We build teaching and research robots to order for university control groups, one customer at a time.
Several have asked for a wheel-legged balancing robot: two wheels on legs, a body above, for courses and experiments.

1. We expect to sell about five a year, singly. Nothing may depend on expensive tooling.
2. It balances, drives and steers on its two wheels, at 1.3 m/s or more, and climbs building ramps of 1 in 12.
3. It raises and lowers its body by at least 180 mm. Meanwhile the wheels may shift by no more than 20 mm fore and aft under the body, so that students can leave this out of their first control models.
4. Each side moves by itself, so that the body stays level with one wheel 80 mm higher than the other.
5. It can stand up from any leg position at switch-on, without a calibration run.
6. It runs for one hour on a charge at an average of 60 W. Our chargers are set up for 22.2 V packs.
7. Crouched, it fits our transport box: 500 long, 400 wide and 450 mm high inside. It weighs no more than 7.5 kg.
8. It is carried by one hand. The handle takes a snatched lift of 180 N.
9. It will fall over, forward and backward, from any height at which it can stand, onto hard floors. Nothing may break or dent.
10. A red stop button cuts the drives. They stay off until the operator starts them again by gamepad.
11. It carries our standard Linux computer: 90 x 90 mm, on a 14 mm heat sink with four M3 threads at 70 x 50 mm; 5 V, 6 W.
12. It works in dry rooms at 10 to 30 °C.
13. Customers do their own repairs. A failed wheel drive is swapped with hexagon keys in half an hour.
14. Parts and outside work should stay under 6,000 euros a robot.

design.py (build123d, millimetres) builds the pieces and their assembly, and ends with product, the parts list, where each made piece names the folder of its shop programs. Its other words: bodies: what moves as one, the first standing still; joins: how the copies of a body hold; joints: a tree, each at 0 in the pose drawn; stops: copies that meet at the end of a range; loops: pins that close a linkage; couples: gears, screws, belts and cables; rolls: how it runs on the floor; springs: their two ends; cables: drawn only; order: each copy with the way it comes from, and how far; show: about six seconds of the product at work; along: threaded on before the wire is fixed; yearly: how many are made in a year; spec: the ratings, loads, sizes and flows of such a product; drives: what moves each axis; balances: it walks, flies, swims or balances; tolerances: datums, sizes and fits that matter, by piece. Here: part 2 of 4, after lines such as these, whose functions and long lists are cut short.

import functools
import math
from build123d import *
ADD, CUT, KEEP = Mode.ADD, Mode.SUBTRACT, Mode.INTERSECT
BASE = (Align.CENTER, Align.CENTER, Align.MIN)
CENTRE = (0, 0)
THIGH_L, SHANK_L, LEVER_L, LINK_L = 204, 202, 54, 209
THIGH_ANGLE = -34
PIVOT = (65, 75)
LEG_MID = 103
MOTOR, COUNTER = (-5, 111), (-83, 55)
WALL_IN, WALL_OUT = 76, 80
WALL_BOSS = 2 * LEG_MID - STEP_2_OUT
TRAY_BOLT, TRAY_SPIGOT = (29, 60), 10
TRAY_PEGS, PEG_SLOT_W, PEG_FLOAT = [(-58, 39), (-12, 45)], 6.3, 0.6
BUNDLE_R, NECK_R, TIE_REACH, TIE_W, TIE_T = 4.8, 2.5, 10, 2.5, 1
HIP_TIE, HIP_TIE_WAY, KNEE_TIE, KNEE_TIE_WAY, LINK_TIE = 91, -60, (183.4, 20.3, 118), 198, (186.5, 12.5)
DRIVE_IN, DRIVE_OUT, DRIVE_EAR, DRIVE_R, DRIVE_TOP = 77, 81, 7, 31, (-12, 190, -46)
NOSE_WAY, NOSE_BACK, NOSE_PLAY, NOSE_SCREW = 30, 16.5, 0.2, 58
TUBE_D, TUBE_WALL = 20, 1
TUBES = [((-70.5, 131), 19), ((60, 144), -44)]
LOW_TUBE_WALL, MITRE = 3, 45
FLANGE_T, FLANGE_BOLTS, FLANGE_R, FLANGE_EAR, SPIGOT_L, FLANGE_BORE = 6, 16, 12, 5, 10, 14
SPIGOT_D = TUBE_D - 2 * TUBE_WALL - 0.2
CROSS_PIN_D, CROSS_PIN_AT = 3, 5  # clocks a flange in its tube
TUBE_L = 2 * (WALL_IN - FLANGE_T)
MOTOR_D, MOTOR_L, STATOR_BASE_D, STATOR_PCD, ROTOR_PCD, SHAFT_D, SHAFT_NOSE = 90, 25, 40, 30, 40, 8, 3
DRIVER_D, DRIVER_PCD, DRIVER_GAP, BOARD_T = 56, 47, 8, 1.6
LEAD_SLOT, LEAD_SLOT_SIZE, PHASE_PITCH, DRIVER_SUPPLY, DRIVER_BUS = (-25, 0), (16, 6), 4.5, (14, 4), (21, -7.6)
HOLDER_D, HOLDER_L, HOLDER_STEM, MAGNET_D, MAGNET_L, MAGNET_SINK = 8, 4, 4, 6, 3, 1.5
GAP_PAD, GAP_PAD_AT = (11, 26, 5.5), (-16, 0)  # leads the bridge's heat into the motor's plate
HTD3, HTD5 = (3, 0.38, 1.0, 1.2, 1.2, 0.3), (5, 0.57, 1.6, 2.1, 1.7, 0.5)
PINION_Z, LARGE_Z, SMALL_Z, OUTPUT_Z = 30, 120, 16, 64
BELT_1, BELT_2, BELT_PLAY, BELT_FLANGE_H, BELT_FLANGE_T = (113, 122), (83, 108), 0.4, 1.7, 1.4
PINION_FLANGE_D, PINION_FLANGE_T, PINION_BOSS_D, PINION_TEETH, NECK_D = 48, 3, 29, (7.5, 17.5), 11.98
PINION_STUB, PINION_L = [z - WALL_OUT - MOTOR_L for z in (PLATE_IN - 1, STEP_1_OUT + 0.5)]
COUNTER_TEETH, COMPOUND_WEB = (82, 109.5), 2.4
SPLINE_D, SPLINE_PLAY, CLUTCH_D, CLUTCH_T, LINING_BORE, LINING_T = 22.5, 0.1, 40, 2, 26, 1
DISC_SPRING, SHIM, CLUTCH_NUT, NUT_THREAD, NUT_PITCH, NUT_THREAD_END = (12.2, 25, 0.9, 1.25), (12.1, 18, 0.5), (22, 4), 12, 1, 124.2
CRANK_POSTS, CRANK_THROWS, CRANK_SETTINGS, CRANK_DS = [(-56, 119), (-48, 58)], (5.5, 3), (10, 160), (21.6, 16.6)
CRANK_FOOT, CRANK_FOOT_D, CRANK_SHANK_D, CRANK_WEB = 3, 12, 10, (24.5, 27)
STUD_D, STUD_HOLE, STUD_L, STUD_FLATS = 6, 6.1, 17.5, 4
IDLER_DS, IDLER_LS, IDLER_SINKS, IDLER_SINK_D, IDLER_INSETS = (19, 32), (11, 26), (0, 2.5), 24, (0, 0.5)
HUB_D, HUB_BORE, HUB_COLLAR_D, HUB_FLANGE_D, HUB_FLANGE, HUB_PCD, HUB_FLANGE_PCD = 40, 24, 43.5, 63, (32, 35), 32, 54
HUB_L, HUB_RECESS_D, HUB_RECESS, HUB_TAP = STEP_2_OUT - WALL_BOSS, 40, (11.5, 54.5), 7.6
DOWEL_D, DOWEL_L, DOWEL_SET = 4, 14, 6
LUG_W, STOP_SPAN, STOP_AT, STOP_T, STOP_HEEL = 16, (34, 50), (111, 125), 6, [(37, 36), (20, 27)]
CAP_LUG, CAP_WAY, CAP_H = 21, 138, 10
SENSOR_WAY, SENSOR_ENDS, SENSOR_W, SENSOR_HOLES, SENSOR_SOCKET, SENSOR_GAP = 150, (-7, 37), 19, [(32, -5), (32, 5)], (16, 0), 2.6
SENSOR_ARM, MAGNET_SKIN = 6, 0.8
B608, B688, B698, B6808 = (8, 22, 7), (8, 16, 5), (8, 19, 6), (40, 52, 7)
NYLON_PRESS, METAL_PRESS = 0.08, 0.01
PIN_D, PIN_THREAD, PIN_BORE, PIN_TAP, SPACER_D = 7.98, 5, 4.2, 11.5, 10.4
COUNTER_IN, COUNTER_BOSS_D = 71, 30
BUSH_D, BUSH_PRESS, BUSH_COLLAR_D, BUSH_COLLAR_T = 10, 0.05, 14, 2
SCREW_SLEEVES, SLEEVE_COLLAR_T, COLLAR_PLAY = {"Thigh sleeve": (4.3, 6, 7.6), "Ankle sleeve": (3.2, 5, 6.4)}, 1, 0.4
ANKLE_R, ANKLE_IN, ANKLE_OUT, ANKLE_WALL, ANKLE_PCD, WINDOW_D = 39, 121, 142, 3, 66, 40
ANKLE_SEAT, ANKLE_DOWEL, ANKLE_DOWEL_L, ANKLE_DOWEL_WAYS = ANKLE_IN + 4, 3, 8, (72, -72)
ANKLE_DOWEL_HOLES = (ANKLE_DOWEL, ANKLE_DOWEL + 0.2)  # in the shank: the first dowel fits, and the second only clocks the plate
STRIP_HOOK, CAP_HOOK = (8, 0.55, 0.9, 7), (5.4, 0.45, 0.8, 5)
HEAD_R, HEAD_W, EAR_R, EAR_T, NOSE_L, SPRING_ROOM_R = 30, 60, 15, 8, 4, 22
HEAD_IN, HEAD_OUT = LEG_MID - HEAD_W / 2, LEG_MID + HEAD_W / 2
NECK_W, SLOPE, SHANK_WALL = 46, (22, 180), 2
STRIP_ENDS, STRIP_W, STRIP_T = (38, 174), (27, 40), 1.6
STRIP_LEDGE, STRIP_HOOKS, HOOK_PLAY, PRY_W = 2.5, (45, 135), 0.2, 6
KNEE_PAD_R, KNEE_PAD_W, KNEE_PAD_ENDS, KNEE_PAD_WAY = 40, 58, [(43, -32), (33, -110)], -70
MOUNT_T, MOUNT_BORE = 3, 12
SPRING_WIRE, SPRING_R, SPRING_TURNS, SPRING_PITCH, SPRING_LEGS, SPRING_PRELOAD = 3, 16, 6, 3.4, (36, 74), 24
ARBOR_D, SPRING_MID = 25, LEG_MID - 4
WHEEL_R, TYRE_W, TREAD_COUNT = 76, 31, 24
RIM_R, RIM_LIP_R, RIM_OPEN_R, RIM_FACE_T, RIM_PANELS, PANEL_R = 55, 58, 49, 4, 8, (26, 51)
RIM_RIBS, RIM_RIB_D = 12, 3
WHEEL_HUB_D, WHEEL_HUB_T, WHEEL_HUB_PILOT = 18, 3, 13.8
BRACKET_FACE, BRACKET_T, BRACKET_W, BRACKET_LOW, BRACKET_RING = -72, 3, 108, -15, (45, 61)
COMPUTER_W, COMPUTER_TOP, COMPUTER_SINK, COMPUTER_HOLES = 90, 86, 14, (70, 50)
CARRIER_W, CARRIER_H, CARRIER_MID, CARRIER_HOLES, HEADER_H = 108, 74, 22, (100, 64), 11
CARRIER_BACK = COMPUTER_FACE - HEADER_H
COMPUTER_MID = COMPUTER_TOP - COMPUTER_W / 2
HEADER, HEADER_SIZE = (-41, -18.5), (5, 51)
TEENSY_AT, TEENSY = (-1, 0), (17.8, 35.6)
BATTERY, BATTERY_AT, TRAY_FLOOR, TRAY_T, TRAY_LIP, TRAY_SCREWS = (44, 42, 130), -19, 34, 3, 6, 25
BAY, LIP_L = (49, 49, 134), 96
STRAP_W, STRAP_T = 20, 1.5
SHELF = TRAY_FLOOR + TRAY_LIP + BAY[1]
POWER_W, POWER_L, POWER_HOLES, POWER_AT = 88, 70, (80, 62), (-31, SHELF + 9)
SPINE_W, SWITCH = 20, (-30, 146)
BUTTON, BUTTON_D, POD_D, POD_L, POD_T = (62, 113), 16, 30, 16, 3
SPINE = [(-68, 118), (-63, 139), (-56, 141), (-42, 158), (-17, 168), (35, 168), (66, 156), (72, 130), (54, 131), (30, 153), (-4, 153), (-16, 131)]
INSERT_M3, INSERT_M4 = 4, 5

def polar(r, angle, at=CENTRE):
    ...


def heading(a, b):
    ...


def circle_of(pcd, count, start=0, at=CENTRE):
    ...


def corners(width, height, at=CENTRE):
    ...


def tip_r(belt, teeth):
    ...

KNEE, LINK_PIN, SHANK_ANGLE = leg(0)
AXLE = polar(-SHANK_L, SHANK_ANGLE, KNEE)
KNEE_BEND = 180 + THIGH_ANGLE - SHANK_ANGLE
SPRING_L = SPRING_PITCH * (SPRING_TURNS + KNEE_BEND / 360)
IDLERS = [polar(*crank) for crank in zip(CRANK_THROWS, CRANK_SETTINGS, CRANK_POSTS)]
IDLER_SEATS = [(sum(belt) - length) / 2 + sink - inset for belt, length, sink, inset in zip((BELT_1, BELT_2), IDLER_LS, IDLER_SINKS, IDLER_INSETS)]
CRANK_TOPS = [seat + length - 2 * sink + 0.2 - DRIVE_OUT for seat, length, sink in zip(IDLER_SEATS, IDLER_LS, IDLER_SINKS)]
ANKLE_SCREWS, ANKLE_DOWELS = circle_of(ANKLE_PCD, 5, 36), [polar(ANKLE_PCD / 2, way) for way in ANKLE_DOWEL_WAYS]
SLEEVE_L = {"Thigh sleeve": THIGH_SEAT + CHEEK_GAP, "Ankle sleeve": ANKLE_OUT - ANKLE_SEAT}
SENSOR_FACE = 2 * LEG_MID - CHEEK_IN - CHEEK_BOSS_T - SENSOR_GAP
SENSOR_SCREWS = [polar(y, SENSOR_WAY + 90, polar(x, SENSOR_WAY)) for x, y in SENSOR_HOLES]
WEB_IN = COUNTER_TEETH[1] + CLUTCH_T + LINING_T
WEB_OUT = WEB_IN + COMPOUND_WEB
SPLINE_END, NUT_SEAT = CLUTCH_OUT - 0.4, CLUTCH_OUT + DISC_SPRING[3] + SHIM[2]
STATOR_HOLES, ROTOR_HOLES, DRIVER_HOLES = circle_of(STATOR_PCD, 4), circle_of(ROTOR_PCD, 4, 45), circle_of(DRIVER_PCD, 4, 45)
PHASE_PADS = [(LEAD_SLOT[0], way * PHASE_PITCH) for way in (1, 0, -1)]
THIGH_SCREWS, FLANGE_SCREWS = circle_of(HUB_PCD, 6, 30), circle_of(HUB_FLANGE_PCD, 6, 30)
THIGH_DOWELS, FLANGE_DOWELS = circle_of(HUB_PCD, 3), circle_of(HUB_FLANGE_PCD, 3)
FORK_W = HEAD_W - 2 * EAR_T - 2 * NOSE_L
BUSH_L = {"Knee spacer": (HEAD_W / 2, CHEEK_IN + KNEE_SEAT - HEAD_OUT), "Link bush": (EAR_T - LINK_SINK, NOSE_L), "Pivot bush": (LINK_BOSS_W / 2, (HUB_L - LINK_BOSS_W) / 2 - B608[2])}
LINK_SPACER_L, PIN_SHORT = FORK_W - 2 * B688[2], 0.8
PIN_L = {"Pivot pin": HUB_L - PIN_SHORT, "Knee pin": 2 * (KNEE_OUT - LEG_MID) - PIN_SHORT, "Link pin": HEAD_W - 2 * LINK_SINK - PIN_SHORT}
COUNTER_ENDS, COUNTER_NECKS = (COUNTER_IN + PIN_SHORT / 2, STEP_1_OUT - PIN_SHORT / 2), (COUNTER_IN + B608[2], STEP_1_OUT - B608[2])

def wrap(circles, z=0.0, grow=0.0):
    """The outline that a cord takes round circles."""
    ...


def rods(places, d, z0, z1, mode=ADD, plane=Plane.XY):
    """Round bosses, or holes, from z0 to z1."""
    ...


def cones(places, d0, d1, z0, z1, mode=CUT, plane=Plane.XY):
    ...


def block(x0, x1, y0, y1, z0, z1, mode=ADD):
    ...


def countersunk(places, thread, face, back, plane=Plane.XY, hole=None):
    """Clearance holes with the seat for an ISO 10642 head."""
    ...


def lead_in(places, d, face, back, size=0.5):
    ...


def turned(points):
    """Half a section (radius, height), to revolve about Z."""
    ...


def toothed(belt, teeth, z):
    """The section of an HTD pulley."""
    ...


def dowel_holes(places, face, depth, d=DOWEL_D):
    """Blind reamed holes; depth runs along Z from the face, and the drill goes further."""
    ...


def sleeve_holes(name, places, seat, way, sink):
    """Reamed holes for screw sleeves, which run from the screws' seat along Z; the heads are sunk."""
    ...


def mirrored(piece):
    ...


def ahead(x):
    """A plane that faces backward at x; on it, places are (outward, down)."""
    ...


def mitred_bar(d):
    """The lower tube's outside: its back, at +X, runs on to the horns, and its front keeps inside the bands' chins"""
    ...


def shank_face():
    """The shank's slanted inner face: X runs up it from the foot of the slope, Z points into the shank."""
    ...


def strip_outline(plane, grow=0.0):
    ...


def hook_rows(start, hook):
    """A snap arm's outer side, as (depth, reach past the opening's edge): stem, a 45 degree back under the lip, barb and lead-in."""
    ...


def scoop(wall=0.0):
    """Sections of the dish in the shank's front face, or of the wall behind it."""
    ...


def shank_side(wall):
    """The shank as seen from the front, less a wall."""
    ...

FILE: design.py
@functools.cache
def make_shank_left():
    knee, pin = (SHANK_L, 0), (SHANK_L + LEVER_L, 0)
    fork = (HEAD_IN + EAR_T, HEAD_OUT - EAR_T)
    with BuildPart() as room:
        extrude(wrap([(0, 0, NECK_W / 2 - 1), (*knee, HEAD_R)], HEAD_IN, -SHANK_WALL - 1), ANKLE_OUT - HEAD_IN)
        extrude(shank_side(SHANK_WALL + 0.6), 50, both=True, mode=KEEP)
        block(SHANK_L - HEAD_R + 2, 300, -50, 50, 0, 150, CUT)
        rods([CENTRE], 2 * (ANKLE_R - ANKLE_WALL), ANKLE_IN + ANKLE_WALL, ANKLE_OUT)
        for x, y in ANKLE_SCREWS:
            extrude(wrap([(x, y, 4), (x * 1.15, y * 1.15, 4)], HEAD_IN), ANKLE_OUT - HEAD_IN, mode=CUT)
        rods(ANKLE_SCREWS, 10, HEAD_IN, ANKLE_SEAT + 3, CUT)
        for x, y in ANKLE_DOWELS:
            extrude(wrap([(x, y, 3.5), (x * 1.15, y * 1.15, 3.5)], ANKLE_OUT), -ANKLE_DOWEL_L - 1, mode=CUT)
        rods([CENTRE], WINDOW_D + 2, HEAD_IN, ANKLE_IN + CAP_HOOK[0], CUT)
        loft(scoop(SHANK_WALL), mode=CUT)
        # Lips for the strip's hooks
        with BuildSketch(shank_face()):
            add(strip_outline(Plane.XY, -0.9))
            with Locations(*[(x, 0) for x in STRIP_HOOKS]):
                Rectangle(STRIP_HOOK[3] + 4, 60, mode=KEEP)
        extrude(amount=STRIP_HOOK[0], mode=CUT)
    with BuildPart() as shank:
        with BuildSketch(Plane.XY.offset(HEAD_IN)) as outline:
            add(wrap([(0, 0, NECK_W / 2 - 1), (*knee, HEAD_R), (*pin, EAR_R), (*knee, HEAD_R)]))
            Circle(ANKLE_R)
            fillet(outline.vertices().filter_by_position(Axis.X, 20, ANKLE_R), 25)
        extrude(amount=ANKLE_OUT - HEAD_IN)
        extrude(shank_side(0), 50, both=True, mode=KEEP)
        flanks = [f for f in shank.faces() if f.normal_at().Z < -0.9 or f.normal_at().Z > 0.9 and f.center().Z < ANKLE_OUT - 1]
        fillet([e for f in flanks for e in f.edges() if abs(e.center().Y) > 1 or e.geom_type != GeomType.LINE], 2.5)
        loft(scoop(), mode=CUT)
        add(room.part, mode=CUT)
        extrude(strip_outline(shank_face(), 0.2), STRIP_T, both=True, mode=CUT)
        extrude(strip_outline(shank_face(), -STRIP_LEDGE), STRIP_HOOK[0] + 0.1, both=True, mode=CUT)
        rods([CENTRE], WINDOW_D - 3, ANKLE_IN - 2, ANKLE_IN + CAP_HOOK[0], CUT)
        rods([CENTRE], WINDOW_D, ANKLE_IN - 2, ANKLE_IN + 1.2, CUT)
        sleeve_holes("Ankle sleeve", ANKLE_SCREWS, ANKLE_SEAT, 1, 14)
        for place, d in zip(ANKLE_DOWELS, ANKLE_DOWEL_HOLES):
            dowel_holes([place], ANKLE_OUT, MOUNT_T - ANKLE_DOWEL_L - 0.5, d)
        # The spring's room opens between the ears
        extrude(wrap([(*knee, SPRING_ROOM_R), (*pin, SPRING_ROOM_R)], fork[0]), fork[1] - fork[0], mode=CUT)
        block(SHANK_L + 10, 300, -50, 50, *fork, CUT)
        for face, way in zip(fork, (1, -1)):
            rods([knee], 2 * SPRING_ROOM_R - 2, face, face - way * EAR_T / 2, CUT)
            rods([knee], ARBOR_D - 5, face - way * EAR_T / 2, face + way * NOSE_L)
            lead_in([pin], BUSH_D, face, face - way, 0.3)
        rods([knee, pin], BUSH_D, HEAD_IN, HEAD_OUT, CUT)
        for face in (HEAD_IN, HEAD_OUT):
            lead_in([knee], BUSH_D, face, LEG_MID, 0.3)
        # One notch for the spring's long leg and one for the cables, which go on through a tunnel
        for z, x, width in ((SPRING_MID - SPRING_L / 2, SHANK_L - 13, 8), (KNEE_TIE[2], KNEE_TIE[0], 10)):
            block(x, SHANK_L + 12, 11, 40, z - width / 2, z + width / 2, CUT)
        block(SHANK_L - 32, SHANK_L - 10, 13, 24, KNEE_TIE[2] - 5, KNEE_TIE[2] + 5, CUT)
        # The cable tie goes down a slot and round a neck
        bundle = (KNEE_TIE[2], -KNEE_TIE[1])
        neck = polar(TIE_REACH, KNEE_TIE_WAY, bundle)
        with BuildSketch(ahead(KNEE_TIE[0] - 0.4)):
            add(wrap([(*neck, NECK_R), (neck[0], -40, NECK_R), (bundle[0], -40, BUNDLE_R), (*bundle, BUNDLE_R)], 0, TIE_T + 0.6))
            with Locations(neck):
                Circle(NECK_R, mode=CUT)
        extrude(amount=TIE_W + 0.8, mode=CUT)
        rods([(SPRING_MID + SPRING_L / 2, SPRING_R)], SPRING_WIRE + 0.4, SHANK_L - 32, SHANK_L - 5, CUT, ahead(0))
    return shank.part


def make_shank_right():
    return mirrored(make_shank_left())


def make_shank_strip():
    """Snaps in once the wheel's leads are plugged, and is prised out at its notch."""
    rows, (_, _, thickness, width) = hook_rows(STRIP_T, STRIP_HOOK), STRIP_HOOK
    with BuildPart() as strip:
        loft([strip_outline(Plane.XY.offset(depth), reach - STRIP_LEDGE) for depth, reach in rows], ruled=True)
        extrude(strip_outline(Plane.XY, -STRIP_LEDGE - HOOK_PLAY - thickness), rows[-1][0], mode=CUT)
        with BuildSketch():  # four snap arms
            with Locations(*[(x, 0) for x in STRIP_HOOKS]):
                Rectangle(width, 60)
        extrude(amount=rows[-1][0], mode=KEEP)
        extrude(strip_outline(Plane.XY), STRIP_T)
        with Locations((strip.part.bounding_box().max.X, 0, STRIP_T / 2)):
            Box(2 * STRIP_LEDGE + 1, PRY_W, STRIP_T, mode=CUT)
    return strip.part


def make_knee_pad():
    with BuildPart() as pad:
        with BuildSketch():
            with BuildLine():
                tip, root = [polar(*end) for end in KNEE_PAD_ENDS]
                ThreePointArc(tip, polar(KNEE_PAD_R, KNEE_PAD_WAY), root)
                Polyline(root, CENTRE, tip)
            make_face()
        extrude(amount=KNEE_PAD_W / 2, both=True)
        fillet(pad.edges().filter_by(GeomType.CIRCLE), 2)
        extrude(wrap([(-SHANK_L, 0, NECK_W / 2 - 1), (0, 0, HEAD_R), (LEVER_L, 0, EAR_R), (0, 0, HEAD_R)]), HEAD_W, both=True, mode=CUT)
    return pad.part


def make_ankle_cap():
    r, rows, (_, _, thickness, width) = (WINDOW_D - 3) / 2, hook_rows(1.2, CAP_HOOK), CAP_HOOK
    with BuildPart() as cap:
        revolve(turned([(r + reach, depth) for depth, reach in rows] + [(r - HOOK_PLAY - thickness, depth) for depth, _ in (rows[-1], rows[0])]), Axis.Z)
        with BuildSketch():  # three snap arms
            with PolarLocations(r, 3, 60):
                Rectangle(6, width)
        extrude(amount=rows[-1][0], mode=KEEP)
        rods([CENTRE], WINDOW_D - 0.4, 0, 1.2)
        # A blade goes into the notch to prise it out
        block(r - 1.2, WINDOW_D, -PRY_W / 2, PRY_W / 2, 0, 1.2, CUT)
    return cap.part


# Wheels

def make_rim():
    back = RIM_FACE_T - TYRE_W + 0.5
    with BuildPart() as rim:
        revolve(turned([(7, 0), (RIM_R - 2, 0), (RIM_R - 2, back + 2), (RIM_OPEN_R, back + 2), (RIM_OPEN_R, back), (RIM_LIP_R, back), (RIM_LIP_R, back + 2), (RIM_R, back + 2),
                        (RIM_R, RIM_FACE_T - 2.5), (RIM_LIP_R, RIM_FACE_T - 2.5), (RIM_LIP_R, RIM_FACE_T - 1), (RIM_LIP_R - 1, RIM_FACE_T), (7, RIM_FACE_T)]), Axis.Z)
        rods(circle_of(2 * RIM_R, RIM_RIBS), RIM_RIB_D, back + 2, RIM_FACE_T - 2.5)
        with BuildSketch(Plane.XY.offset(RIM_FACE_T)) as panels:
            Circle(PANEL_R[1])
            Circle(PANEL_R[0], mode=CUT)
            with PolarLocations(40, RIM_PANELS):
                Rectangle(40, 9, mode=CUT)
            fillet(panels.vertices(), 2.5)
        extrude(amount=-1.2, mode=CUT)
        lead_in([CENTRE], 14, RIM_FACE_T, 0, 0.4)
        countersunk(ROTOR_HOLES, 3, RIM_FACE_T, 0)
        rods(circle_of(ROTOR_PCD, 4), 3.4, 0, RIM_FACE_T, CUT)
    return rim.part


def make_tyre():
    """Bought, 152 x 31, hollow, with a zigzag tread."""
    half, shoulder = TYRE_W / 2, WHEEL_R - 5
    with BuildPart() as grooves:
        with Locations(*[Rot(0, 0, 360 * (k + lag) / TREAD_COUNT) * Pos(WHEEL_R - 1.3, 0, way * 9.5) * Rot(0, -way * 19, 0) * Rot(lean, 0, 0)
                         for k in range(TREAD_COUNT) for way in (-1, 1) for lag, lean in ((0.25 * way, 32), (0.5 + 0.25 * way, -32))]):
            Box(2.6, 1, 11.5)
    with BuildPart() as tyre:
        with BuildSketch(Plane.XZ):
            with BuildLine():
                ThreePointArc((shoulder, -half + 0.5), (WHEEL_R, 0), (shoulder, half - 0.5))
                side = [(shoulder, half - 0.5), (shoulder - 4, half), (RIM_LIP_R + 2, half), (RIM_LIP_R, half - 1), (RIM_LIP_R, half - 2.5), (RIM_R, half - 2.5), (RIM_R, half - 7), (shoulder - 4, half - 5), (shoulder, 3)]
                Polyline(*side, *[(r, -z) for r, z in side[::-1]])
            make_face()
            with Locations((WHEEL_R, -3), (WHEEL_R, 3)):
                Rectangle(2.4, 1, mode=CUT)
        revolve(axis=Axis.Z)
        add(grooves.part, mode=CUT)
        # The beads are stretched over the rim's ribs
        rods(circle_of(2 * RIM_R, RIM_RIBS), RIM_RIB_D, -half, half, CUT)
    return tyre.part


def make_wheel_hub():
    r, top = WHEEL_HUB_D / 2, RIM_FACE_T + WHEEL_HUB_T
    with BuildPart() as hub:
        revolve(turned([(0, 0), (WHEEL_HUB_PILOT / 2 - 0.4, 0), (WHEEL_HUB_PILOT / 2, 0.4), (WHEEL_HUB_PILOT / 2, RIM_FACE_T), (r, RIM_FACE_T), (r, top - 0.4), (r - 0.4, top), (0, top)]), Axis.Z)
        rods([CENTRE], SHAFT_D + 0.1, 0, SHAFT_NOSE + 0.3, CUT)
        countersunk([CENTRE], 4, top, 0)
    return hub.part


def make_bearing_cap():
    """Covers the countershaft's inner bearing"""
    with BuildPart() as cap:
        extrude(wrap([(0, 0, COUNTER_BOSS_D / 2 + 1.8), (CAP_LUG, 0, 5)]), CAP_H)
        chamfer(cap.edges().group_by(Axis.Z)[-1], 0.5)
        rods([CENTRE], COUNTER_BOSS_D + 0.6, 0, CAP_H - 1.4, CUT)
        countersunk([(CAP_LUG, 0)], 3, CAP_H, 0)
    return cap.part


# Hip drives

def make_pinion():
    r = PINION_BOSS_D / 2
    with BuildPart() as pinion:
        revolve(turned([(0, 0), (PINION_FLANGE_D / 2, 0), (PINION_FLANGE_D / 2, PINION_FLANGE_T), (r, PINION_FLANGE_T), (r, PINION_TEETH[0]), (0, PINION_TEETH[0])]), Axis.Z)
        extrude(toothed(HTD3, PINION_Z, PINION_TEETH[0]), PINION_TEETH[1] - PINION_TEETH[0])
        rods([CENTRE], NECK_D, PINION_TEETH[1], PINION_STUB)
        rods([CENTRE], PIN_D, PINION_STUB, PINION_L - 0.5)
        cones([CENTRE], PIN_D, PIN_D - 1, PINION_L - 0.5, PINION_L, ADD)
        rods([CENTRE], SHAFT_D + 0.05, 0, SHAFT_NOSE + 0.5, CUT)
        tapped([CENTRE], PIN_THREAD, PINION_L, -PIN_TAP)
        countersunk(ROTOR_HOLES, 3, PINION_FLANGE_T, 0)
    return pinion.part


def flanged_rim(belt, teeth, span):
    """A pulley's teeth between two bevelled flanges; gives its two faces."""
    r, low, high = tip_r(belt, teeth), span[0] - BELT_PLAY, span[1] + BELT_PLAY
    extrude(toothed(belt, teeth, low), high - low)
    for z, way in ((low, -1), (high, 1)):
        cones([CENTRE], 2 * r, 2 * (r + BELT_FLANGE_H), z, z + way * 0.4, ADD)
        rods([CENTRE], 2 * (r + BELT_FLANGE_H), z + way * 0.4, z + way * BELT_FLANGE_T)
    return low - BELT_FLANGE_T, high + BELT_FLANGE_T


def make_countershaft():
    """Turned from pulley bar for the HTD 5M belt; beyond the belt its teeth are stubbed, and drive the clutch's discs as a spline."""
    with BuildPart() as shaft:
        extrude(toothed(HTD5, SMALL_Z, COUNTER_TEETH[1]), SPLINE_END - COUNTER_TEETH[1])
        rods([CENTRE], SPLINE_D, COUNTER_TEETH[1], SPLINE_END, KEEP)
        extrude(toothed(HTD5, SMALL_Z, COUNTER_TEETH[0]), COUNTER_TEETH[1] - COUNTER_TEETH[0])
        rods([CENTRE], NECK_D, COUNTER_NECKS[0], COUNTER_TEETH[0])
        rods([CENTRE], NUT_THREAD, SPLINE_END, NUT_THREAD_END - 0.4)
        cones([CENTRE], NUT_THREAD, SPACER_D, NUT_THREAD_END - 0.4, NUT_THREAD_END + 0.4, ADD)
        rods([CENTRE], SPACER_D, NUT_THREAD_END + 0.4, COUNTER_NECKS[1])
        for end, neck, way in zip(COUNTER_ENDS, COUNTER_NECKS, (1, -1)):
            rods([CENTRE], PIN_D, end + way * 0.4, neck)
            cones([CENTRE], PIN_D - 0.8, PIN_D, end, end + way * 0.4, ADD)
            tapped([CENTRE], PIN_THREAD, end, way * PIN_TAP)
    return shaft.part


def make_compound_pulley():
    """It turns on the spline's tips when the clutch slips; its collar centres the linings."""
    inside = tip_r(HTD3, LARGE_Z) - 4
    with BuildPart() as pulley:
        back, face = flanged_rim(HTD3, LARGE_Z, BELT_1)
        rods([CENTRE], 2 * inside, back, face, CUT)
        rods([CENTRE], 2 * inside + 1, WEB_IN, WEB_OUT)
        rods(circle_of(74, 6, 30), 27, WEB_IN, WEB_OUT, CUT)
        with BuildSketch(Plane.XY.offset(WEB_OUT)):
            with PolarLocations(inside / 2 + 0.5, 6):
                Rectangle(inside, 2.4)
            Circle(CLUTCH_D / 2 + 1.5, mode=CUT)
        extrude(amount=6)
        rods([CENTRE], LINING_BORE - 0.4, WEB_IN - LINING_T / 2, WEB_OUT + LINING_T / 2)
        rods([CENTRE], SPLINE_D + SPLINE_PLAY, back, face, CUT)
        lead_in([CENTRE], SPLINE_D + SPLINE_PLAY, WEB_IN - LINING_T / 2, face, 0.3)
    return pulley.part


def spline_lobes():
    """The lobes in a clutch disc that enter the countershaft's grooves: distance from the axis, and radius."""
    _, _, r, depth, _, _ = HTD5
    return tip_r(HTD5, SMALL_Z) - depth + r, r - SPLINE_PLAY


def make_clutch_disc():
    distance, r = spline_lobes()
    with BuildPart() as disc:
        with BuildSketch():
            Circle(CLUTCH_D / 2)
            Circle(SPLINE_D / 2 + SPLINE_PLAY, mode=CUT)
            with PolarLocations(distance, SMALL_Z):
                Circle(r)
        extrude(amount=CLUTCH_T)
    return disc.part


def make_output_pulley():
    r, seat = tip_r(HTD5, OUTPUT_Z), WALL_BOSS + HUB_FLANGE[0]
    with BuildPart() as pulley:
        back, face = flanged_rim(HTD5, OUTPUT_Z, BELT_2)
        rods([CENTRE], 2 * (r - 4.6), seat, face, CUT)
        with BuildSketch(Plane.XY.offset(back + 2)):
            Circle(r - 4.6)
            Circle(HUB_COLLAR_D / 2 + 2.4, mode=CUT)
            with Locations(*FLANGE_SCREWS, *FLANGE_DOWELS):
                Circle(4.4, mode=CUT)
            with PolarLocations(37, 6, 30):
                Rectangle(24, 2.2, mode=CUT)
            with Locations((36, 0)):
                Rectangle(28, LUG_W, mode=CUT)
        extrude(amount=face - back, mode=CUT)
        rods(circle_of(76, 6)[1:], 11, back, seat, CUT)
        # The lug that meets the stop pads
        block(STOP_SPAN[0] - 1, STOP_SPAN[1], -LUG_W / 2, LUG_W / 2, face, STOP_AT[1])
        block(STOP_SPAN[0] - 1, r - 4, -LUG_W / 2, LUG_W / 2, seat, face)
        rods([CENTRE], HUB_COLLAR_D + 0.3, back, seat, CUT)
        lead_in([CENTRE], HUB_COLLAR_D + 0.3, seat, back)
        rods(FLANGE_SCREWS, INSERT_M3, seat - 8, seat, CUT)
        dowel_holes(FLANGE_DOWELS, seat, HUB_FLANGE[1] - HUB_FLANGE[0] - DOWEL_L - 0.5, DOWEL_D - METAL_PRESS)
    return pulley.part


def tapped(places, thread, face, depth):
    """Blind tapped holes; depth runs along Z from the face, and the drill goes three pitches further."""
    pitch, way = {3: 0.5, 4: 0.7, 5: 0.8}[thread], math.copysign(1, depth)
    floor = face + depth + way * 3 * pitch
    rods(places, thread, face, face + depth, CUT)
    rods(places, thread - pitch, face, floor, CUT)
    cones(places, thread - pitch, 0, floor, floor + way * 0.18 * (thread - pitch))


def make_hip_hub():
    r, collar, seat = HUB_D / 2, HUB_COLLAR_D / 2, B6808[2]
    with BuildPart() as hub:
        revolve(turned([(HUB_BORE / 2, 0), (r - 0.5, 0), (r, 0.5), (r, seat), (collar, seat), (collar, HUB_FLANGE[0]), (HUB_FLANGE_D / 2, HUB_FLANGE[0]), (HUB_FLANGE_D / 2, HUB_FLANGE[1]),
                        (collar, HUB_FLANGE[1]), (collar, HUB_L - seat), (r, HUB_L - seat), (r, HUB_L - 0.5), (r - 0.5, HUB_L), (HUB_BORE / 2, HUB_L)]), Axis.Z)
        rods([CENTRE], HUB_RECESS_D, *HUB_RECESS, CUT)
        rods(FLANGE_SCREWS, 3.4, *HUB_FLANGE, CUT)
        rods(FLANGE_DOWELS, DOWEL_D - METAL_PRESS, *HUB_FLANGE, CUT)
        for face, way in ((0, 1), (HUB_L, -1)):
            tapped(THIGH_SCREWS, 4, face, way * HUB_TAP)
            dowel_holes(THIGH_DOWELS, face, way * DOWEL_SET, DOWEL_D - METAL_PRESS)
    return hub.part


def make_idler_crank(k):
    """Its stud passes the drive plate; a spanner on the flats turns it before the nut is tightened."""
    journal, tip, seat, top = [(CRANK_THROWS[k], 0)], -STUD_L, IDLER_SEATS[k] - DRIVE_OUT, CRANK_TOPS[k]
    r, stud = CRANK_DS[k] / 2, STUD_D / 2
    over_rotor = [(CRANK_FOOT_D / 2, 0), (CRANK_FOOT_D / 2, CRANK_FOOT), (CRANK_SHANK_D / 2, CRANK_FOOT), (CRANK_SHANK_D / 2, CRANK_WEB[0]), (r, CRANK_WEB[0]), (r, CRANK_WEB[1])]
    body = [(r, 0), (r, CRANK_FOOT)] if k else over_rotor
    with BuildPart() as crank:
        revolve(turned([(0, tip), (stud - 0.7, tip), (stud, tip + 0.7), (stud, 0), *body, (0, body[-1][1])]), Axis.Z)
        rods(journal, SPACER_D, body[-1][1], seat)
        rods(journal, PIN_D, seat, top - 0.3)
        cones(journal, PIN_D, PIN_D - 0.6, top - 0.3, top, ADD)
        tapped(journal, PIN_THREAD, top, -PIN_TAP)
        for way in (-1, 1):
            block(-STUD_D, STUD_D, way * STUD_FLATS / 2, way * STUD_D, tip, tip + STUD_FLATS, CUT)
    return crank.part


def make_long_crank():
    return make_idler_crank(0)


def make_short_crank():
    return make_idler_crank(1)


def make_idler(k):
    """The large one is sunk at its ends, to pass over its crank's foot."""
    length, sink, seat = IDLER_LS[k], IDLER_SINKS[k], B688[1] - (NYLON_PRESS if k else METAL_PRESS)
    with BuildPart() as roller:
        rods([CENTRE], IDLER_DS[k], 0, length)
        rods([CENTRE], B688[1] - 2, 0, length, CUT)
        for face, way in ((0, 1), (length, -1)):
            if sink:
                rods([CENTRE], IDLER_SINK_D, face, face + way * sink, CUT)
            rods([CENTRE], seat, face, face + way * (sink + B688[2]), CUT)
            lead_in([CENTRE], seat, face + way * sink, length / 2, 0.3)
    return roller.part


def make_small_idler():
    return make_idler(0)


def make_large_idler():
    return make_idler(1)


def make_belt(circles, belt, span):
    """Bought; its teeth lie in the pulleys' grooves and aren't drawn"""
    with BuildPart() as loop:
        extrude(wrap(circles, 0, belt[4]), (span[1] - span[0]) / 2, both=True)
        extrude(wrap(circles), (span[1] - span[0]) / 2, both=True, mode=CUT)
    return loop.part

def make_first_belt():
    return make_belt([(*COUNTER, tip_r(HTD3, LARGE_Z)), (*MOTOR, tip_r(HTD3, PINION_Z)), (*IDLERS[0], -IDLER_DS[0] / 2 - HTD3[4])], HTD3, BELT_1)


def make_second_belt():
    return make_belt([(0, 0, tip_r(HTD5, OUTPUT_Z)), (*IDLERS[1], -IDLER_DS[1] / 2 - HTD5[4]), (*COUNTER, tip_r(HTD5, SMALL_Z))], HTD5, BELT_2)


def make_stop_pad():
    with BuildPart() as pad:
        Box(STOP_SPAN[1] - STOP_SPAN[0], STOP_T, STOP_AT[1] - STOP_AT[0])
    return pad.part


def make_magnet_holder():
    with BuildPart() as holder:
        rods([CENTRE], HOLDER_D, 0, HOLDER_L)
        rods([CENTRE], HOLDER_STEM - 0.04, -HOLDER_STEM, 0)
        rods([CENTRE], MAGNET_D + 0.05, HOLDER_L - MAGNET_SINK, HOLDER_L, CUT)
    return holder.part


# Pivots and ankle

def make_pin(name):
    half, r = PIN_L[name] / 2, PIN_D / 2
    with BuildPart() as pin:
        revolve(turned([(0, -half), (r - 0.4, -half), (r, 0.4 - half), (r, half - 0.4), (r - 0.4, half), (0, half)]), Axis.Z)
        rods([CENTRE], PIN_BORE, -half, half, CUT)
        for way in (-1, 1):
            rods([CENTRE], PIN_THREAD, way * half, way * (half - PIN_TAP), CUT)
    return pin.part


def make_link_spacer():
    return make_ring(SHAFT_D + 0.1, SPACER_D, 0, LINK_SPACER_L)


def make_bush(name):
    """Pressed into a print up to its collar; its land meets a bearing's inner ring."""
    (shank, head), bore, r, collar, land = BUSH_L[name], SHAFT_D / 2, (BUSH_D + BUSH_PRESS) / 2, BUSH_COLLAR_D / 2, SPACER_D / 2
    with BuildPart() as bush:
        revolve(turned([(bore, -shank), (r - 0.2, -shank), (r, 0.2 - shank), (r, 0), (collar, 0), (collar, BUSH_COLLAR_T), (land, BUSH_COLLAR_T), (land, head), (bore, head)]), Axis.Z)
    return bush.part


def make_screw_sleeve(name):
    """The screw's head bears on its collar, and its far end on the metal that the screw goes into."""
    (bore, hole, collar), length = SCREW_SLEEVES[name], SLEEVE_L[name]
    r = (hole + BUSH_PRESS) / 2
    with BuildPart() as sleeve:
        revolve(turned([(bore / 2, -length), (r - 0.1, -length), (r, 0.5 - length), (r, -SLEEVE_COLLAR_T), (collar / 2, -SLEEVE_COLLAR_T), (collar / 2, 0), (bore / 2, 0)]), Axis.Z)
    return sleeve.part


def make_spring_arbor():
    with BuildPart() as arbor:
        rods([CENTRE], ARBOR_D, 0, FORK_W - 0.6)
        rods([CENTRE], ARBOR_D - 4, 3, FORK_W, CUT)
        rods([CENTRE], BUSH_D + 3.8, 0, FORK_W - 0.6)
        rods([CENTRE], BUSH_D + 0.5, 0, FORK_W, CUT)
    return arbor.part


def spring_ends(hand=1):
    """Tip of the short leg, start and end of the coil, tip of the long leg."""
    start, end = Vector(0, -SPRING_R, hand * SPRING_L / 2), Vector(*polar(SPRING_R, KNEE_BEND - 90), -hand * SPRING_L / 2)
    return start - Vector(SPRING_LEGS[0], 0, 0), start, end, end + Vector(*polar(SPRING_LEGS[1], KNEE_BEND), 0)


@functools.cache
def make_knee_spring_left():
    """Its close coils are drawn as one ring"""
    tip, start, end, far = spring_ends()
    with BuildPart() as spring:
        with BuildSketch(Plane.XZ):
            with Locations((SPRING_R, 0)):
                SlotCenterToCenter(SPRING_L + 0.1, SPRING_WIRE + 0.1, rotation=90)
        revolve(axis=Axis.Z)
        for a, b in ((start, tip), (end, far)):
            with BuildSketch(Plane(a, z_dir=b - a)):
                Circle(SPRING_WIRE / 2)
            extrude(amount=(b - a).length)
    return spring.part


def make_knee_spring_right():
    return mirrored(make_knee_spring_left())


def make_motor_plate():
    with BuildPart() as plate:
        with BuildSketch():
            Circle(ANKLE_R)
            Circle(MOUNT_BORE / 2, mode=CUT)
            with Locations(LEAD_SLOT):
                SlotOverall(*LEAD_SLOT_SIZE, rotation=90, mode=CUT)
        extrude(amount=MOUNT_T)
        rods(ANKLE_SCREWS + DRIVER_HOLES, 3, 0, MOUNT_T, CUT)
        rods(ANKLE_DOWELS, ANKLE_DOWEL - METAL_PRESS, 0, MOUNT_T, CUT)
        countersunk(STATOR_HOLES, 4, 0, MOUNT_T)
    return plate.part


# Middle bay


def make_upper_tube():
    with BuildPart() as tube:
        Cylinder(TUBE_D / 2, TUBE_L)
        Cylinder(TUBE_D / 2 - TUBE_WALL, TUBE_L, mode=CUT)
        rods([(0, way * (TUBE_L / 2 - CROSS_PIN_AT)) for way in (-1, 1)], CROSS_PIN_D, -TUBE_D, TUBE_D, CUT, Plane.XZ)
    return tube.part


def make_lower_tube():
    """Carries a fall in bending, from the bumpers to the horns; the tips of two screws pin it."""
    with BuildPart() as tube:
        add(mitred_bar(TUBE_D))
        Cylinder(TUBE_D / 2 - LOW_TUBE_WALL, 2 * TUBE_L, mode=CUT)
        rods([(way * NOSE_SCREW, 0) for way in (-1, 1)], 3.4, 0, TUBE_D, CUT, ahead(0))
    return tube.part


def flange_outline(at=CENTRE, slant=0):
    return [circle for way in (1, -1) for circle in ((*at, FLANGE_R), (*polar(way * FLANGE_BOLTS, slant, at), FLANGE_EAR))]


def make_tube_flange():
    with BuildPart() as end:
        extrude(wrap(flange_outline()), FLANGE_T)
        rods([CENTRE], SPIGOT_D, FLANGE_T, FLANGE_T + SPIGOT_L - 0.5)
        cones([CENTRE], SPIGOT_D, SPIGOT_D - 1, FLANGE_T + SPIGOT_L - 0.5, FLANGE_T + SPIGOT_L, ADD)
        rods([CENTRE], FLANGE_BORE, 0, FLANGE_T + SPIGOT_L, CUT)
        rods([(-FLANGE_BOLTS, 0), (FLANGE_BOLTS, 0)], 4, 0, FLANGE_T, CUT)
        rods([(0, FLANGE_T + CROSS_PIN_AT)], CROSS_PIN_D - METAL_PRESS, -TUBE_D, TUBE_D, CUT, Plane.XZ)
    return end.part


def set_screw_plane(at, angle, z):
    """Z points from a tube's axis out through its set screw."""
    return Plane((*at, z), z_dir=(*polar(1, angle), 0), x_dir=(0, 0, 1))


SPINE_SET, BRACKET_SET = set_screw_plane(TUBES[1][0], 0, 0), set_screw_plane(TUBES[0][0], 0, sum(BRACKET_RING) / 2)


def make_spine():
    """The arch over the bay: a handle that carries the main switch and the stop button."""
    (front, _), (rear, _) = TUBES
    pod = [(0, -BUTTON[1])]
    with BuildPart() as spine:
        with BuildSketch() as side:
            Polygon(*SPINE[::-1], align=None)
            fillet(side.vertices().filter_by_position(Axis.Y, 150, 170), 12)
            fillet(side.vertices().sort_by_distance(SPINE[2])[0], 6)
            with Locations(front, rear):
                Circle(TUBE_D / 2 + 3.5)
            with Locations((front[0] - 4, front[1] + 16)):
                Rectangle(22, 21, mode=CUT)
        extrude(amount=SPINE_W / 2, both=True)
        with BuildSketch():  # hollow; the powder leaves by the switch's room
            add(wrap([(*SWITCH, 8), (-16, 161, 4)]))
            add(wrap([(-16, 160.5, 5), (32, 160.5, 5)]))
            add(wrap([(32, 160.5, 5), (43, 152, 5)]))
            add(wrap([(*SWITCH, 8), (-51, 130, 5), (-27, 134, 3)]))
        extrude(amount=SPINE_W / 2 - 3, both=True, mode=CUT)
        rods([CENTRE], 10, 0, TUBE_D / 2 + 7, ADD, SPINE_SET)
        rods([CENTRE], INSERT_M4, 0, TUBE_D / 2 + 7, CUT, SPINE_SET)
        # The button's pod hangs on a web under the rear ring
        block(BUTTON[0] - POD_L, BUTTON[0], BUTTON[1], rear[1], -SPINE_W / 2, SPINE_W / 2)
        rods(pod, POD_D, BUTTON[0] - POD_L, BUTTON[0], ADD, ahead(0))
        rods(pod, POD_D - 5, BUTTON[0] - 2 * POD_L, BUTTON[0] - POD_T, CUT, ahead(0))
        rods(pod, BUTTON_D + 0.3, BUTTON[0] - POD_T, BUTTON[0], CUT, ahead(0))
        rods([front, rear], TUBE_D + 0.3, -SPINE_W, SPINE_W, CUT)
        for way in (-1, 1):
            lead_in([front, rear], TUBE_D + 0.3, way * SPINE_W / 2, 0)
        rods([SWITCH], 12.3, 0, SPINE_W, CUT)
        rods([SWITCH], 22.5, -SPINE_W, SPINE_W / 2 - 3, CUT)
    return spine.part


def bay_holes(size, middle):
    return corners(*size, (0, -middle))


COMPUTER_SCREWS, CARRIER_SCREWS = bay_holes(COMPUTER_HOLES, COMPUTER_MID), bay_holes(CARRIER_HOLES, CARRIER_MID)
TRAY_JOIN = [(way * TRAY_SCREWS, -TRAY_FLOOR - 14) for way in (-1, 1)]
POWER_SCREWS = corners(*POWER_HOLES[::-1], (POWER_AT[0], 0))
UPWARD = Plane(CENTRE, x_dir=(1, 0, 0), z_dir=(0, 1, 0))


def make_electronics_bracket():
    back, front = BRACKET_FACE + BRACKET_T, TUBES[0][0]
    half = BRACKET_W / 2
    with BuildPart() as bracket:
        block(BRACKET_FACE, back, BRACKET_LOW, COMPUTER_TOP + 5, -half, half)
        block(BRACKET_FACE, back, BRACKET_LOW + 14, TRAY_FLOOR + 2, -26, 26, CUT)
        block(BRACKET_FACE, back, TRAY_FLOOR + 24, COMPUTER_TOP - 6, -26, 26, CUT)
        # The hood over the computer's heat sink, and the hanger on the front tube
        block(BRACKET_FACE - 12, back, COMPUTER_TOP + 2, COMPUTER_TOP + 5, -half, half)
        block(BRACKET_FACE - 2, back + 2, COMPUTER_TOP - 20, front[1], *BRACKET_RING)
        rods([front], TUBE_D + 6, *BRACKET_RING)
        rods([CENTRE], 10, 0, TUBE_D / 2 + 7, ADD, BRACKET_SET)
        rods([CENTRE], INSERT_M4, 0, TUBE_D / 2 + 7, CUT, BRACKET_SET)
        rods([front], TUBE_D + 0.3, *BRACKET_RING, CUT)
        lead_in([front], TUBE_D + 0.3, *BRACKET_RING)
        # Two gusseted arms with posts for the power board
        for way in (-1, 1):
            z = way * POWER_HOLES[0] / 2
            block(BRACKET_FACE, POWER_AT[0] + POWER_HOLES[1] / 2, SHELF, SHELF + 7, z - 3, z + 3)
            with BuildSketch(Plane.XY.offset(z)):
                Polygon((back, TRAY_FLOOR + 2), (BATTERY_AT - BAY[0] / 2 - 2, SHELF), (back, SHELF), align=None)
            extrude(amount=1.2, both=True)
        rods(POWER_SCREWS, 7.5, SHELF, POWER_AT[1], ADD, UPWARD)
        rods(POWER_SCREWS, INSERT_M3, POWER_AT[1] - 6, POWER_AT[1], CUT, UPWARD)
        rods(CARRIER_SCREWS, 7.5, CARRIER_BACK, BRACKET_FACE, ADD, ahead(0))
        rods(CARRIER_SCREWS, INSERT_M3, CARRIER_BACK, CARRIER_BACK + 6, CUT, ahead(0))
        rods(COMPUTER_SCREWS, 3.4, BRACKET_FACE, back, CUT, ahead(0))
        countersunk(TRAY_JOIN, 3, BRACKET_FACE, back, ahead(0))
    return bracket.part


def make_battery_tray():
    """Spans the inner walls, shuts the battery in between a fence, a lip and four end stops, and carries the hip sensors"""
    front, low = BRACKET_FACE + BRACKET_T, TRAY_FLOOR - TRAY_T
    fence, lip, rear = BATTERY_AT - BAY[0] / 2, BATTERY_AT + BAY[0] / 2, BATTERY_AT + BATTERY[0] / 2 - 3
    arm = [(*SENSOR_SCREWS[1], 4), (*SENSOR_SCREWS[0], 4), (SENSOR_SCREWS[0][0], low, 2), (SENSOR_SCREWS[1][0] - 8, low, 2)]
    with BuildPart() as tray:
        # The floor ends short of the lip where the inner cheek of a crouching thigh comes near
        block(front, rear, low, TRAY_FLOOR, -WALL_IN, WALL_IN)
        block(rear, lip + TRAY_T, low, TRAY_FLOOR, -LIP_L / 2, LIP_L / 2)
        block(lip, lip + TRAY_T, low, TRAY_FLOOR + TRAY_LIP, -LIP_L / 2, LIP_L / 2)
        fillet(tray.edges().filter_by(Axis.Z).group_by(Axis.Y)[-1], 1.2)
        block(front + 8, fence - 5, low, TRAY_FLOOR, -66, 66, CUT)
        block(front, front + TRAY_T, low, TRAY_FLOOR + 20, -32, 32)
        block(front, front + TRAY_T, TRAY_FLOOR + 5, TRAY_FLOOR + 20, -18, 18, CUT)
        block(fence - TRAY_T, fence, low, TRAY_FLOOR + 10, -WALL_IN, WALL_IN)
        rods(TRAY_JOIN, 8, front, front + 6, ADD, ahead(0))
        rods(TRAY_JOIN, INSERT_M3, front, front + 6, CUT, ahead(0))
        for x0, x1 in ((fence - TRAY_T, BATTERY_AT - BATTERY[0] / 2), (BATTERY_AT + BATTERY[0] / 2, lip + TRAY_T)):
            block(x0, x1, low, TRAY_FLOOR + 10, -STRAP_W / 2 - 1, STRAP_W / 2 + 1, CUT)
        for way in (-1, 1):
            rods([(BATTERY_AT, way * z) for z in (26, 58)], 20, low, TRAY_FLOOR, CUT, UPWARD)
            for x in (fence + 10, rear - 7):
                block(x - 1, x + 1, TRAY_FLOOR, TRAY_FLOOR + 12, way * BAY[2] / 2, way * WALL_IN)
            # Each end plate keeps under the short crank's nut
            with BuildSketch(Plane.XY.offset(way * WALL_IN)):
                Polygon((front + 6, low), (rear, low), (TRAY_BOLT[0] + 5, TRAY_BOLT[1] - 5), (TRAY_BOLT[0] + 5, TRAY_BOLT[1] + 5), (TRAY_BOLT[0] - 5, TRAY_BOLT[1] + 5),
                        (TRAY_PEGS[1][0], TRAY_PEGS[1][1] + 6), (front + 6, TRAY_FLOOR + 10), align=None)
            extrude(amount=-way * TRAY_T)
            rods([TRAY_BOLT], 10, way * WALL_IN, way * (WALL_IN + TRAY_SPIGOT - 0.5))
            cones([TRAY_BOLT], 10, 9, way * (WALL_IN + TRAY_SPIGOT - 0.5), way * (WALL_IN + TRAY_SPIGOT), ADD)
            rods([TRAY_BOLT], INSERT_M4, way * (WALL_IN + TRAY_SPIGOT), way * (WALL_IN - TRAY_T), CUT)
            rods(TRAY_PEGS, 6, way * WALL_IN, way * (WALL_IN + 3))
            cones(TRAY_PEGS, 6, 5, way * (WALL_IN + 3), way * (WALL_IN + 3.5), ADD)
            seat = way * (SENSOR_FACE - BOARD_T)
            extrude(wrap(arm, seat), -way * SENSOR_ARM)
            rods(SENSOR_SCREWS, INSERT_M3, seat, seat - way * SENSOR_ARM, CUT)
    return tray.part


def make_board(width, height, holes):
    with BuildPart() as board:
        with BuildSketch():
            RectangleRounded(width, height, 3)
        extrude(amount=BOARD_T)
        rods(corners(*holes), 3.2, 0, BOARD_T, CUT)
    return board.part


def teensy_pins():
    return [(TEENSY_AT[0] + side * 7.62, TEENSY_AT[1] + (6.5 - k) * 2.54) for side in (-1, 1) for k in range(14)]


def make_carrier_board():
    with BuildPart() as board:
        add(make_board(CARRIER_W, CARRIER_H, CARRIER_HOLES))
        rods(teensy_pins(), 1, 0, BOARD_T, CUT)
    return board.part


def make_power_board():
    return make_board(POWER_W, POWER_L, POWER_HOLES)


def make_hip_sensor():
    """The chip sits on the underside, on the hip's axis"""
    with BuildPart() as board:
        with BuildSketch():
            with Locations((sum(SENSOR_ENDS) / 2, 0)):
                RectangleRounded(SENSOR_ENDS[1] - SENSOR_ENDS[0], SENSOR_W, 3)
        extrude(amount=BOARD_T)
        rods(SENSOR_HOLES, 3.2, 0, BOARD_T, CUT)
    return board.part


def make_driver_board():
    with BuildPart() as board:
        rods([CENTRE], DRIVER_D, 0, BOARD_T)
        rods(DRIVER_HOLES, 3.2, 0, BOARD_T, CUT)
        rods(PHASE_PADS, 1.75, 0, BOARD_T, CUT)
    return board.part


# Bought units

def make_stator():
    with BuildPart() as stator:
        rods([CENTRE], STATOR_BASE_D, 0, 17)
        rods([CENTRE], 76, 2, 4)
        rods(circle_of(57, 8), 13, 2, 4, CUT)
        rods([CENTRE], 58, 8, 16)
        with Locations((0, 0, 12)), PolarLocations(34.4, 36):
            Box(12, 3.8, 11)
        rods([CENTRE], SHAFT_D + 0.06, 0, 17, CUT)
        rods(STATOR_HOLES, 4, 0, 8, CUT)
    return stator.part


def make_rotor():
    r = MOTOR_D / 2
    with BuildPart() as rotor:
        revolve(turned([(0, 0), (SHAFT_D / 2, 0), (SHAFT_D / 2, 17.1), (8, 17.1), (8, 18.5), (25, 18.5), (25, 22.5), (r - 4, 21), (r - 4, 5), (r, 5), (r, 21.5), (r - 3, 23.5),
                        (25, MOTOR_L), (SHAFT_D / 2, MOTOR_L), (SHAFT_D / 2, MOTOR_L + SHAFT_NOSE), (0, MOTOR_L + SHAFT_NOSE)]), Axis.Z)
        rods(circle_of(67, 10), 12, 18, MOTOR_L, CUT)
        rods(ROTOR_HOLES, 3, 18.5, MOTOR_L, CUT)
        rods([CENTRE], 4, MOTOR_L + SHAFT_NOSE - 10, MOTOR_L + SHAFT_NOSE, CUT)
        rods([CENTRE], HOLDER_STEM, 0, HOLDER_STEM + 1, CUT)
    return rotor.part


def make_computer():
    """Single-board computer on its finned heat sink; Z points forward from the bracket."""
    half = COMPUTER_W / 2
    with BuildPart() as computer:
        block(-half, half, -half, half, 0, COMPUTER_SINK + BOARD_T)
        with GridLocations(6, 1, 10, 1):
            Box(3.5, COMPUTER_W, 9, align=BASE, mode=CUT)
        # The header's pins stand in the carrier's socket and aren't drawn
        with Locations((*HEADER, COMPUTER_SINK + BOARD_T)):
            Box(*HEADER_SIZE, 2.4, align=BASE)
        with Locations((-6, 20, COMPUTER_SINK + BOARD_T)), GridLocations(9, 1, 6, 1):
            Box(5, 4, 1.6, align=BASE)
        rods(corners(*COMPUTER_HOLES), 3, 0, 7, CUT)
    return computer.part


def make_computer_sockets():
    """Network, video and two USB stacks along the top edge."""
    with BuildPart() as sockets:
        block(-42, 35, -6, -4, 0, 1)
        for x0, x1, depth, height in ((-42, -25, 22, 13.5), (-19, -4, 11, 7), (-1, 14, 18, 15.5), (20, 35, 18, 15.5)):
            block(x0, x1, 1 - depth, 1, 0, height)
            if x0 == -1:
                block(x0 + 1.3, x1 - 1.3, -9, 1, 9, 14, CUT)
            else:
                block(x0 + 1.3, x1 - 1.3, -8, 1, 1.5, height - 1.2, CUT)
    return sockets.part


def make_receiver():
    with BuildPart() as stick:
        block(-6.2, 6.2, -10, 2, -2.52, 2.52)
        block(-9, 9, 2, 28, -4, 4)
    return stick.part


def make_microcontroller():
    with BuildPart() as module:
        block(-TEENSY[0] / 2, TEENSY[0] / 2, -TEENSY[1] / 2, TEENSY[1] / 2, 2.5, 4.1)
        for side in (-1, 1):
            block(side * 6.4, side * 8.9, -TEENSY[1] / 2, TEENSY[1] / 2, 0, 2.5)
        rods([(x - TEENSY_AT[0], y - TEENSY_AT[1]) for x, y in teensy_pins()], 0.9, -3, 5)
        block(-5, 5, -5, 5, 4.1, 5.3)
        block(-3.8, 3.8, TEENSY[1] / 2 - 5, TEENSY[1] / 2 + 0.6, 4.1, 6.7)
        block(-1.6, 1.6, -13, -10, 4.1, 6)
    return module.part


def make_battery():
    with BuildPart() as pack:
        Box(*BATTERY)
        fillet(pack.edges().filter_by(Axis.Z), 3)
    return pack.part


def make_strap():
    """Round the battery and the tray's floor."""
    inside = (BATTERY[0], BATTERY[1] + TRAY_T)
    with BuildPart() as strap:
        with BuildSketch():
            RectangleRounded(inside[0] + 2 * STRAP_T, inside[1] + 2 * STRAP_T, STRAP_T)
            Rectangle(*inside, mode=CUT)
        extrude(amount=STRAP_W / 2, both=True)
    return strap.part


def make_cable_tie():
    """Round a bundle of cables and a neck; its head is left out"""
    circles = [(0, 0, BUNDLE_R), (TIE_REACH, 0, NECK_R)]
    with BuildPart() as tie:
        extrude(wrap(circles, 0, TIE_T), TIE_W)
        extrude(wrap(circles), TIE_W, mode=CUT)
    return tie.part


def make_main_switch():
    with BuildPart() as button:
        rods([CENTRE], 20, 0, 9)
        fillet(button.edges().sort_by(Axis.Z)[-1], 5)
        rods([CENTRE], 12, -12, 0)
        rods([CENTRE], 10, -20, -12)
    return button.part


def make_stop_button():
    """A mushroom that latches when struck and is released by a twist"""
    with BuildPart() as button:
        rods([CENTRE], POD_D, 11, 20)
        fillet(button.edges().sort_by(Axis.Z)[-1], 5)
        rods([CENTRE], 21, 0, 7)
        rods([CENTRE], BUTTON_D, -12, 11)
        rods([CENTRE], 14, -26, -12)
    return button.part


def make_gap_pad():
    with BuildPart() as pad:
        Box(*GAP_PAD, align=BASE)
    return pad.part


# Standard parts

def make_screw(standard, d, length):
    with BuildPart() as screw:
        rods([CENTRE], d, -length, 0)
        if standard == "ISO4762":
            top, key = d, {3: 2.5, 4: 3}[d]
            rods([CENTRE], {3: 5.5, 4: 7}[d], 0, top)
        elif standard == "ISO7380":
            top, key, r = 0.55 * d, {3: 2, 5: 3}[d], 0.95 * d
            with BuildSketch(Plane.XZ):
                with BuildLine():
                    Polyline((0.4 * d, top), (0, top), (0, 0), (r, 0), (r, 0.08 * d))
                    RadiusArc((r, 0.08 * d), (0.4 * d, top), -1.1 * d)
                make_face()
            revolve(axis=Axis.Z)
        elif standard == "ISO10642":
            top, key = 0, {3: 2, 4: 2.5}[d]
            cones([CENTRE], 2.24 * d, d, 0, -0.62 * d, ADD)
        else:
            top, key = 0, d / 2
        with BuildSketch(Plane.XY.offset(top)):
            RegularPolygon(key / 2, 6, major_radius=False)
        extrude(amount=-0.45 * d, mode=CUT)
    return screw.part


def make_ring(bore, outside, z0, z1):
    with BuildPart() as ring:
        rods([CENTRE], outside, z0, z1)
        rods([CENTRE], bore, z0, z1, CUT)
    return ring.part


def make_inner_ring(bearing):
    return make_ring(bearing[0], bearing[0] + 0.32 * (bearing[1] - bearing[0]), 0, bearing[2])


def make_outer_ring(bearing):
    return make_ring(bearing[0] + 0.32 * (bearing[1] - bearing[0]) + 0.6, bearing[1], 0, bearing[2])


def make_lock_nut():
    with BuildPart() as nut:
        with BuildSketch():
            RegularPolygon(5, 6, major_radius=False)
        extrude(amount=5.2)
        cones([CENTRE], 9.4, 8, 5.2, 7, ADD)
        rods([CENTRE], STUD_D, 0, 7, CUT)
    return nut.part


def make_disc_spring():
    """As set: pressed from its free height of 1.6, where it gives 650 N."""
    bore, outside, thickness, height = DISC_SPRING
    with BuildPart() as spring:
        revolve(turned([(outside / 2, 0), (outside / 2, thickness), (bore / 2, height), (bore / 2, height - thickness)]), Axis.Z)
    return spring.part


def make_clutch_nut():
    outside, height = CLUTCH_NUT
    with BuildPart() as nut:
        with BuildSketch():
            Circle(outside / 2)
            Circle(NUT_THREAD / 2, mode=CUT)
            with PolarLocations(outside / 2, 4):
                Rectangle(4, 3, mode=CUT)
        extrude(amount=height)
    return nut.part


def make_magnet():
    with BuildPart() as magnet:
        rods([CENTRE], MAGNET_D, 0, MAGNET_L)
    return magnet.part


def make_panel_nut(d, flats):
    with BuildPart() as nut:
        with BuildSketch():
            RegularPolygon(flats / 2, 6, major_radius=False)
            Circle(d / 2, mode=CUT)
        extrude(amount=2.5)
    return nut.part


def make_dowel(d, length):
    with BuildPart() as dowel:
        rods([CENTRE], d, 0, length)
        chamfer(dowel.edges().filter_by(GeomType.CIRCLE), d / 10)
    return dowel.part


# Where everything sits, what it moves with, and in which order it goes in

CASE = Pos(0, -AXLE[0], WHEEL_R - AXLE[1]) * Plane.YZ.location
THIGH = CASE * Rot(0, 0, THIGH_ANGLE)
SHANK = CASE * Pos(*AXLE) * Rot(0, 0, SHANK_ANGLE)
LINK = CASE * Pos(*PIVOT) * Rot(0, 0, heading(PIVOT, LINK_PIN))
SIDES = {"left": 1, "right": -1}
UP, FORWARD, BACKWARD = (0, 0, 1), (0, -1, 0), (0, 1, 0)
PLACES, BODIES, JOINS, ORDER, NAMED = {}, {"body": []}, [], [], {}


def put(piece, body, *places):
    """Books copies of a piece on a body and gives their names."""
    known = PLACES.setdefault(piece, [])
    names = [f"{piece}-{len(known) + k + 1}" for k in range(len(places))]
    known += places
    BODIES.setdefault(body, []).extend(names)
    return names


def step(names, way=None, travel=30):
    return {"put": names, **({"from": [round(v, 4) for v in way], "travel": travel} if way else {})}


def join(names, other, how):
    JOINS.extend([name, other[0], how] for name in names)
    return names


def axis_of(place):
    return tuple(Plane(place).z_dir)


def point(frame, x, y, z):
    return [round(v, 2) for v in (frame * Pos(x, y, z)).position]


def fasteners(piece, body, places, travel=None):
    """Screws or inserts that come in along their own axes."""
    return step(put(piece, body, *places), axis_of(places[0]), travel or int(piece.rpartition("x")[2]) + 3)


def locked(screws, into):
    join(screws["put"], into, "glue")
    return screws


def inserts(size, body, places, into):
    done = fasteners(f"Insert {size}", body, places)
    join(done["put"], into, "press")
    return done


def bearing(size, place, outer_body, inner_body, into, way):
    outer, inner = put(f"Bearing {size} outer", outer_body, place), put(f"Bearing {size} inner", inner_body, place)
    return step(join(outer, into, "press") + inner, way, 12)
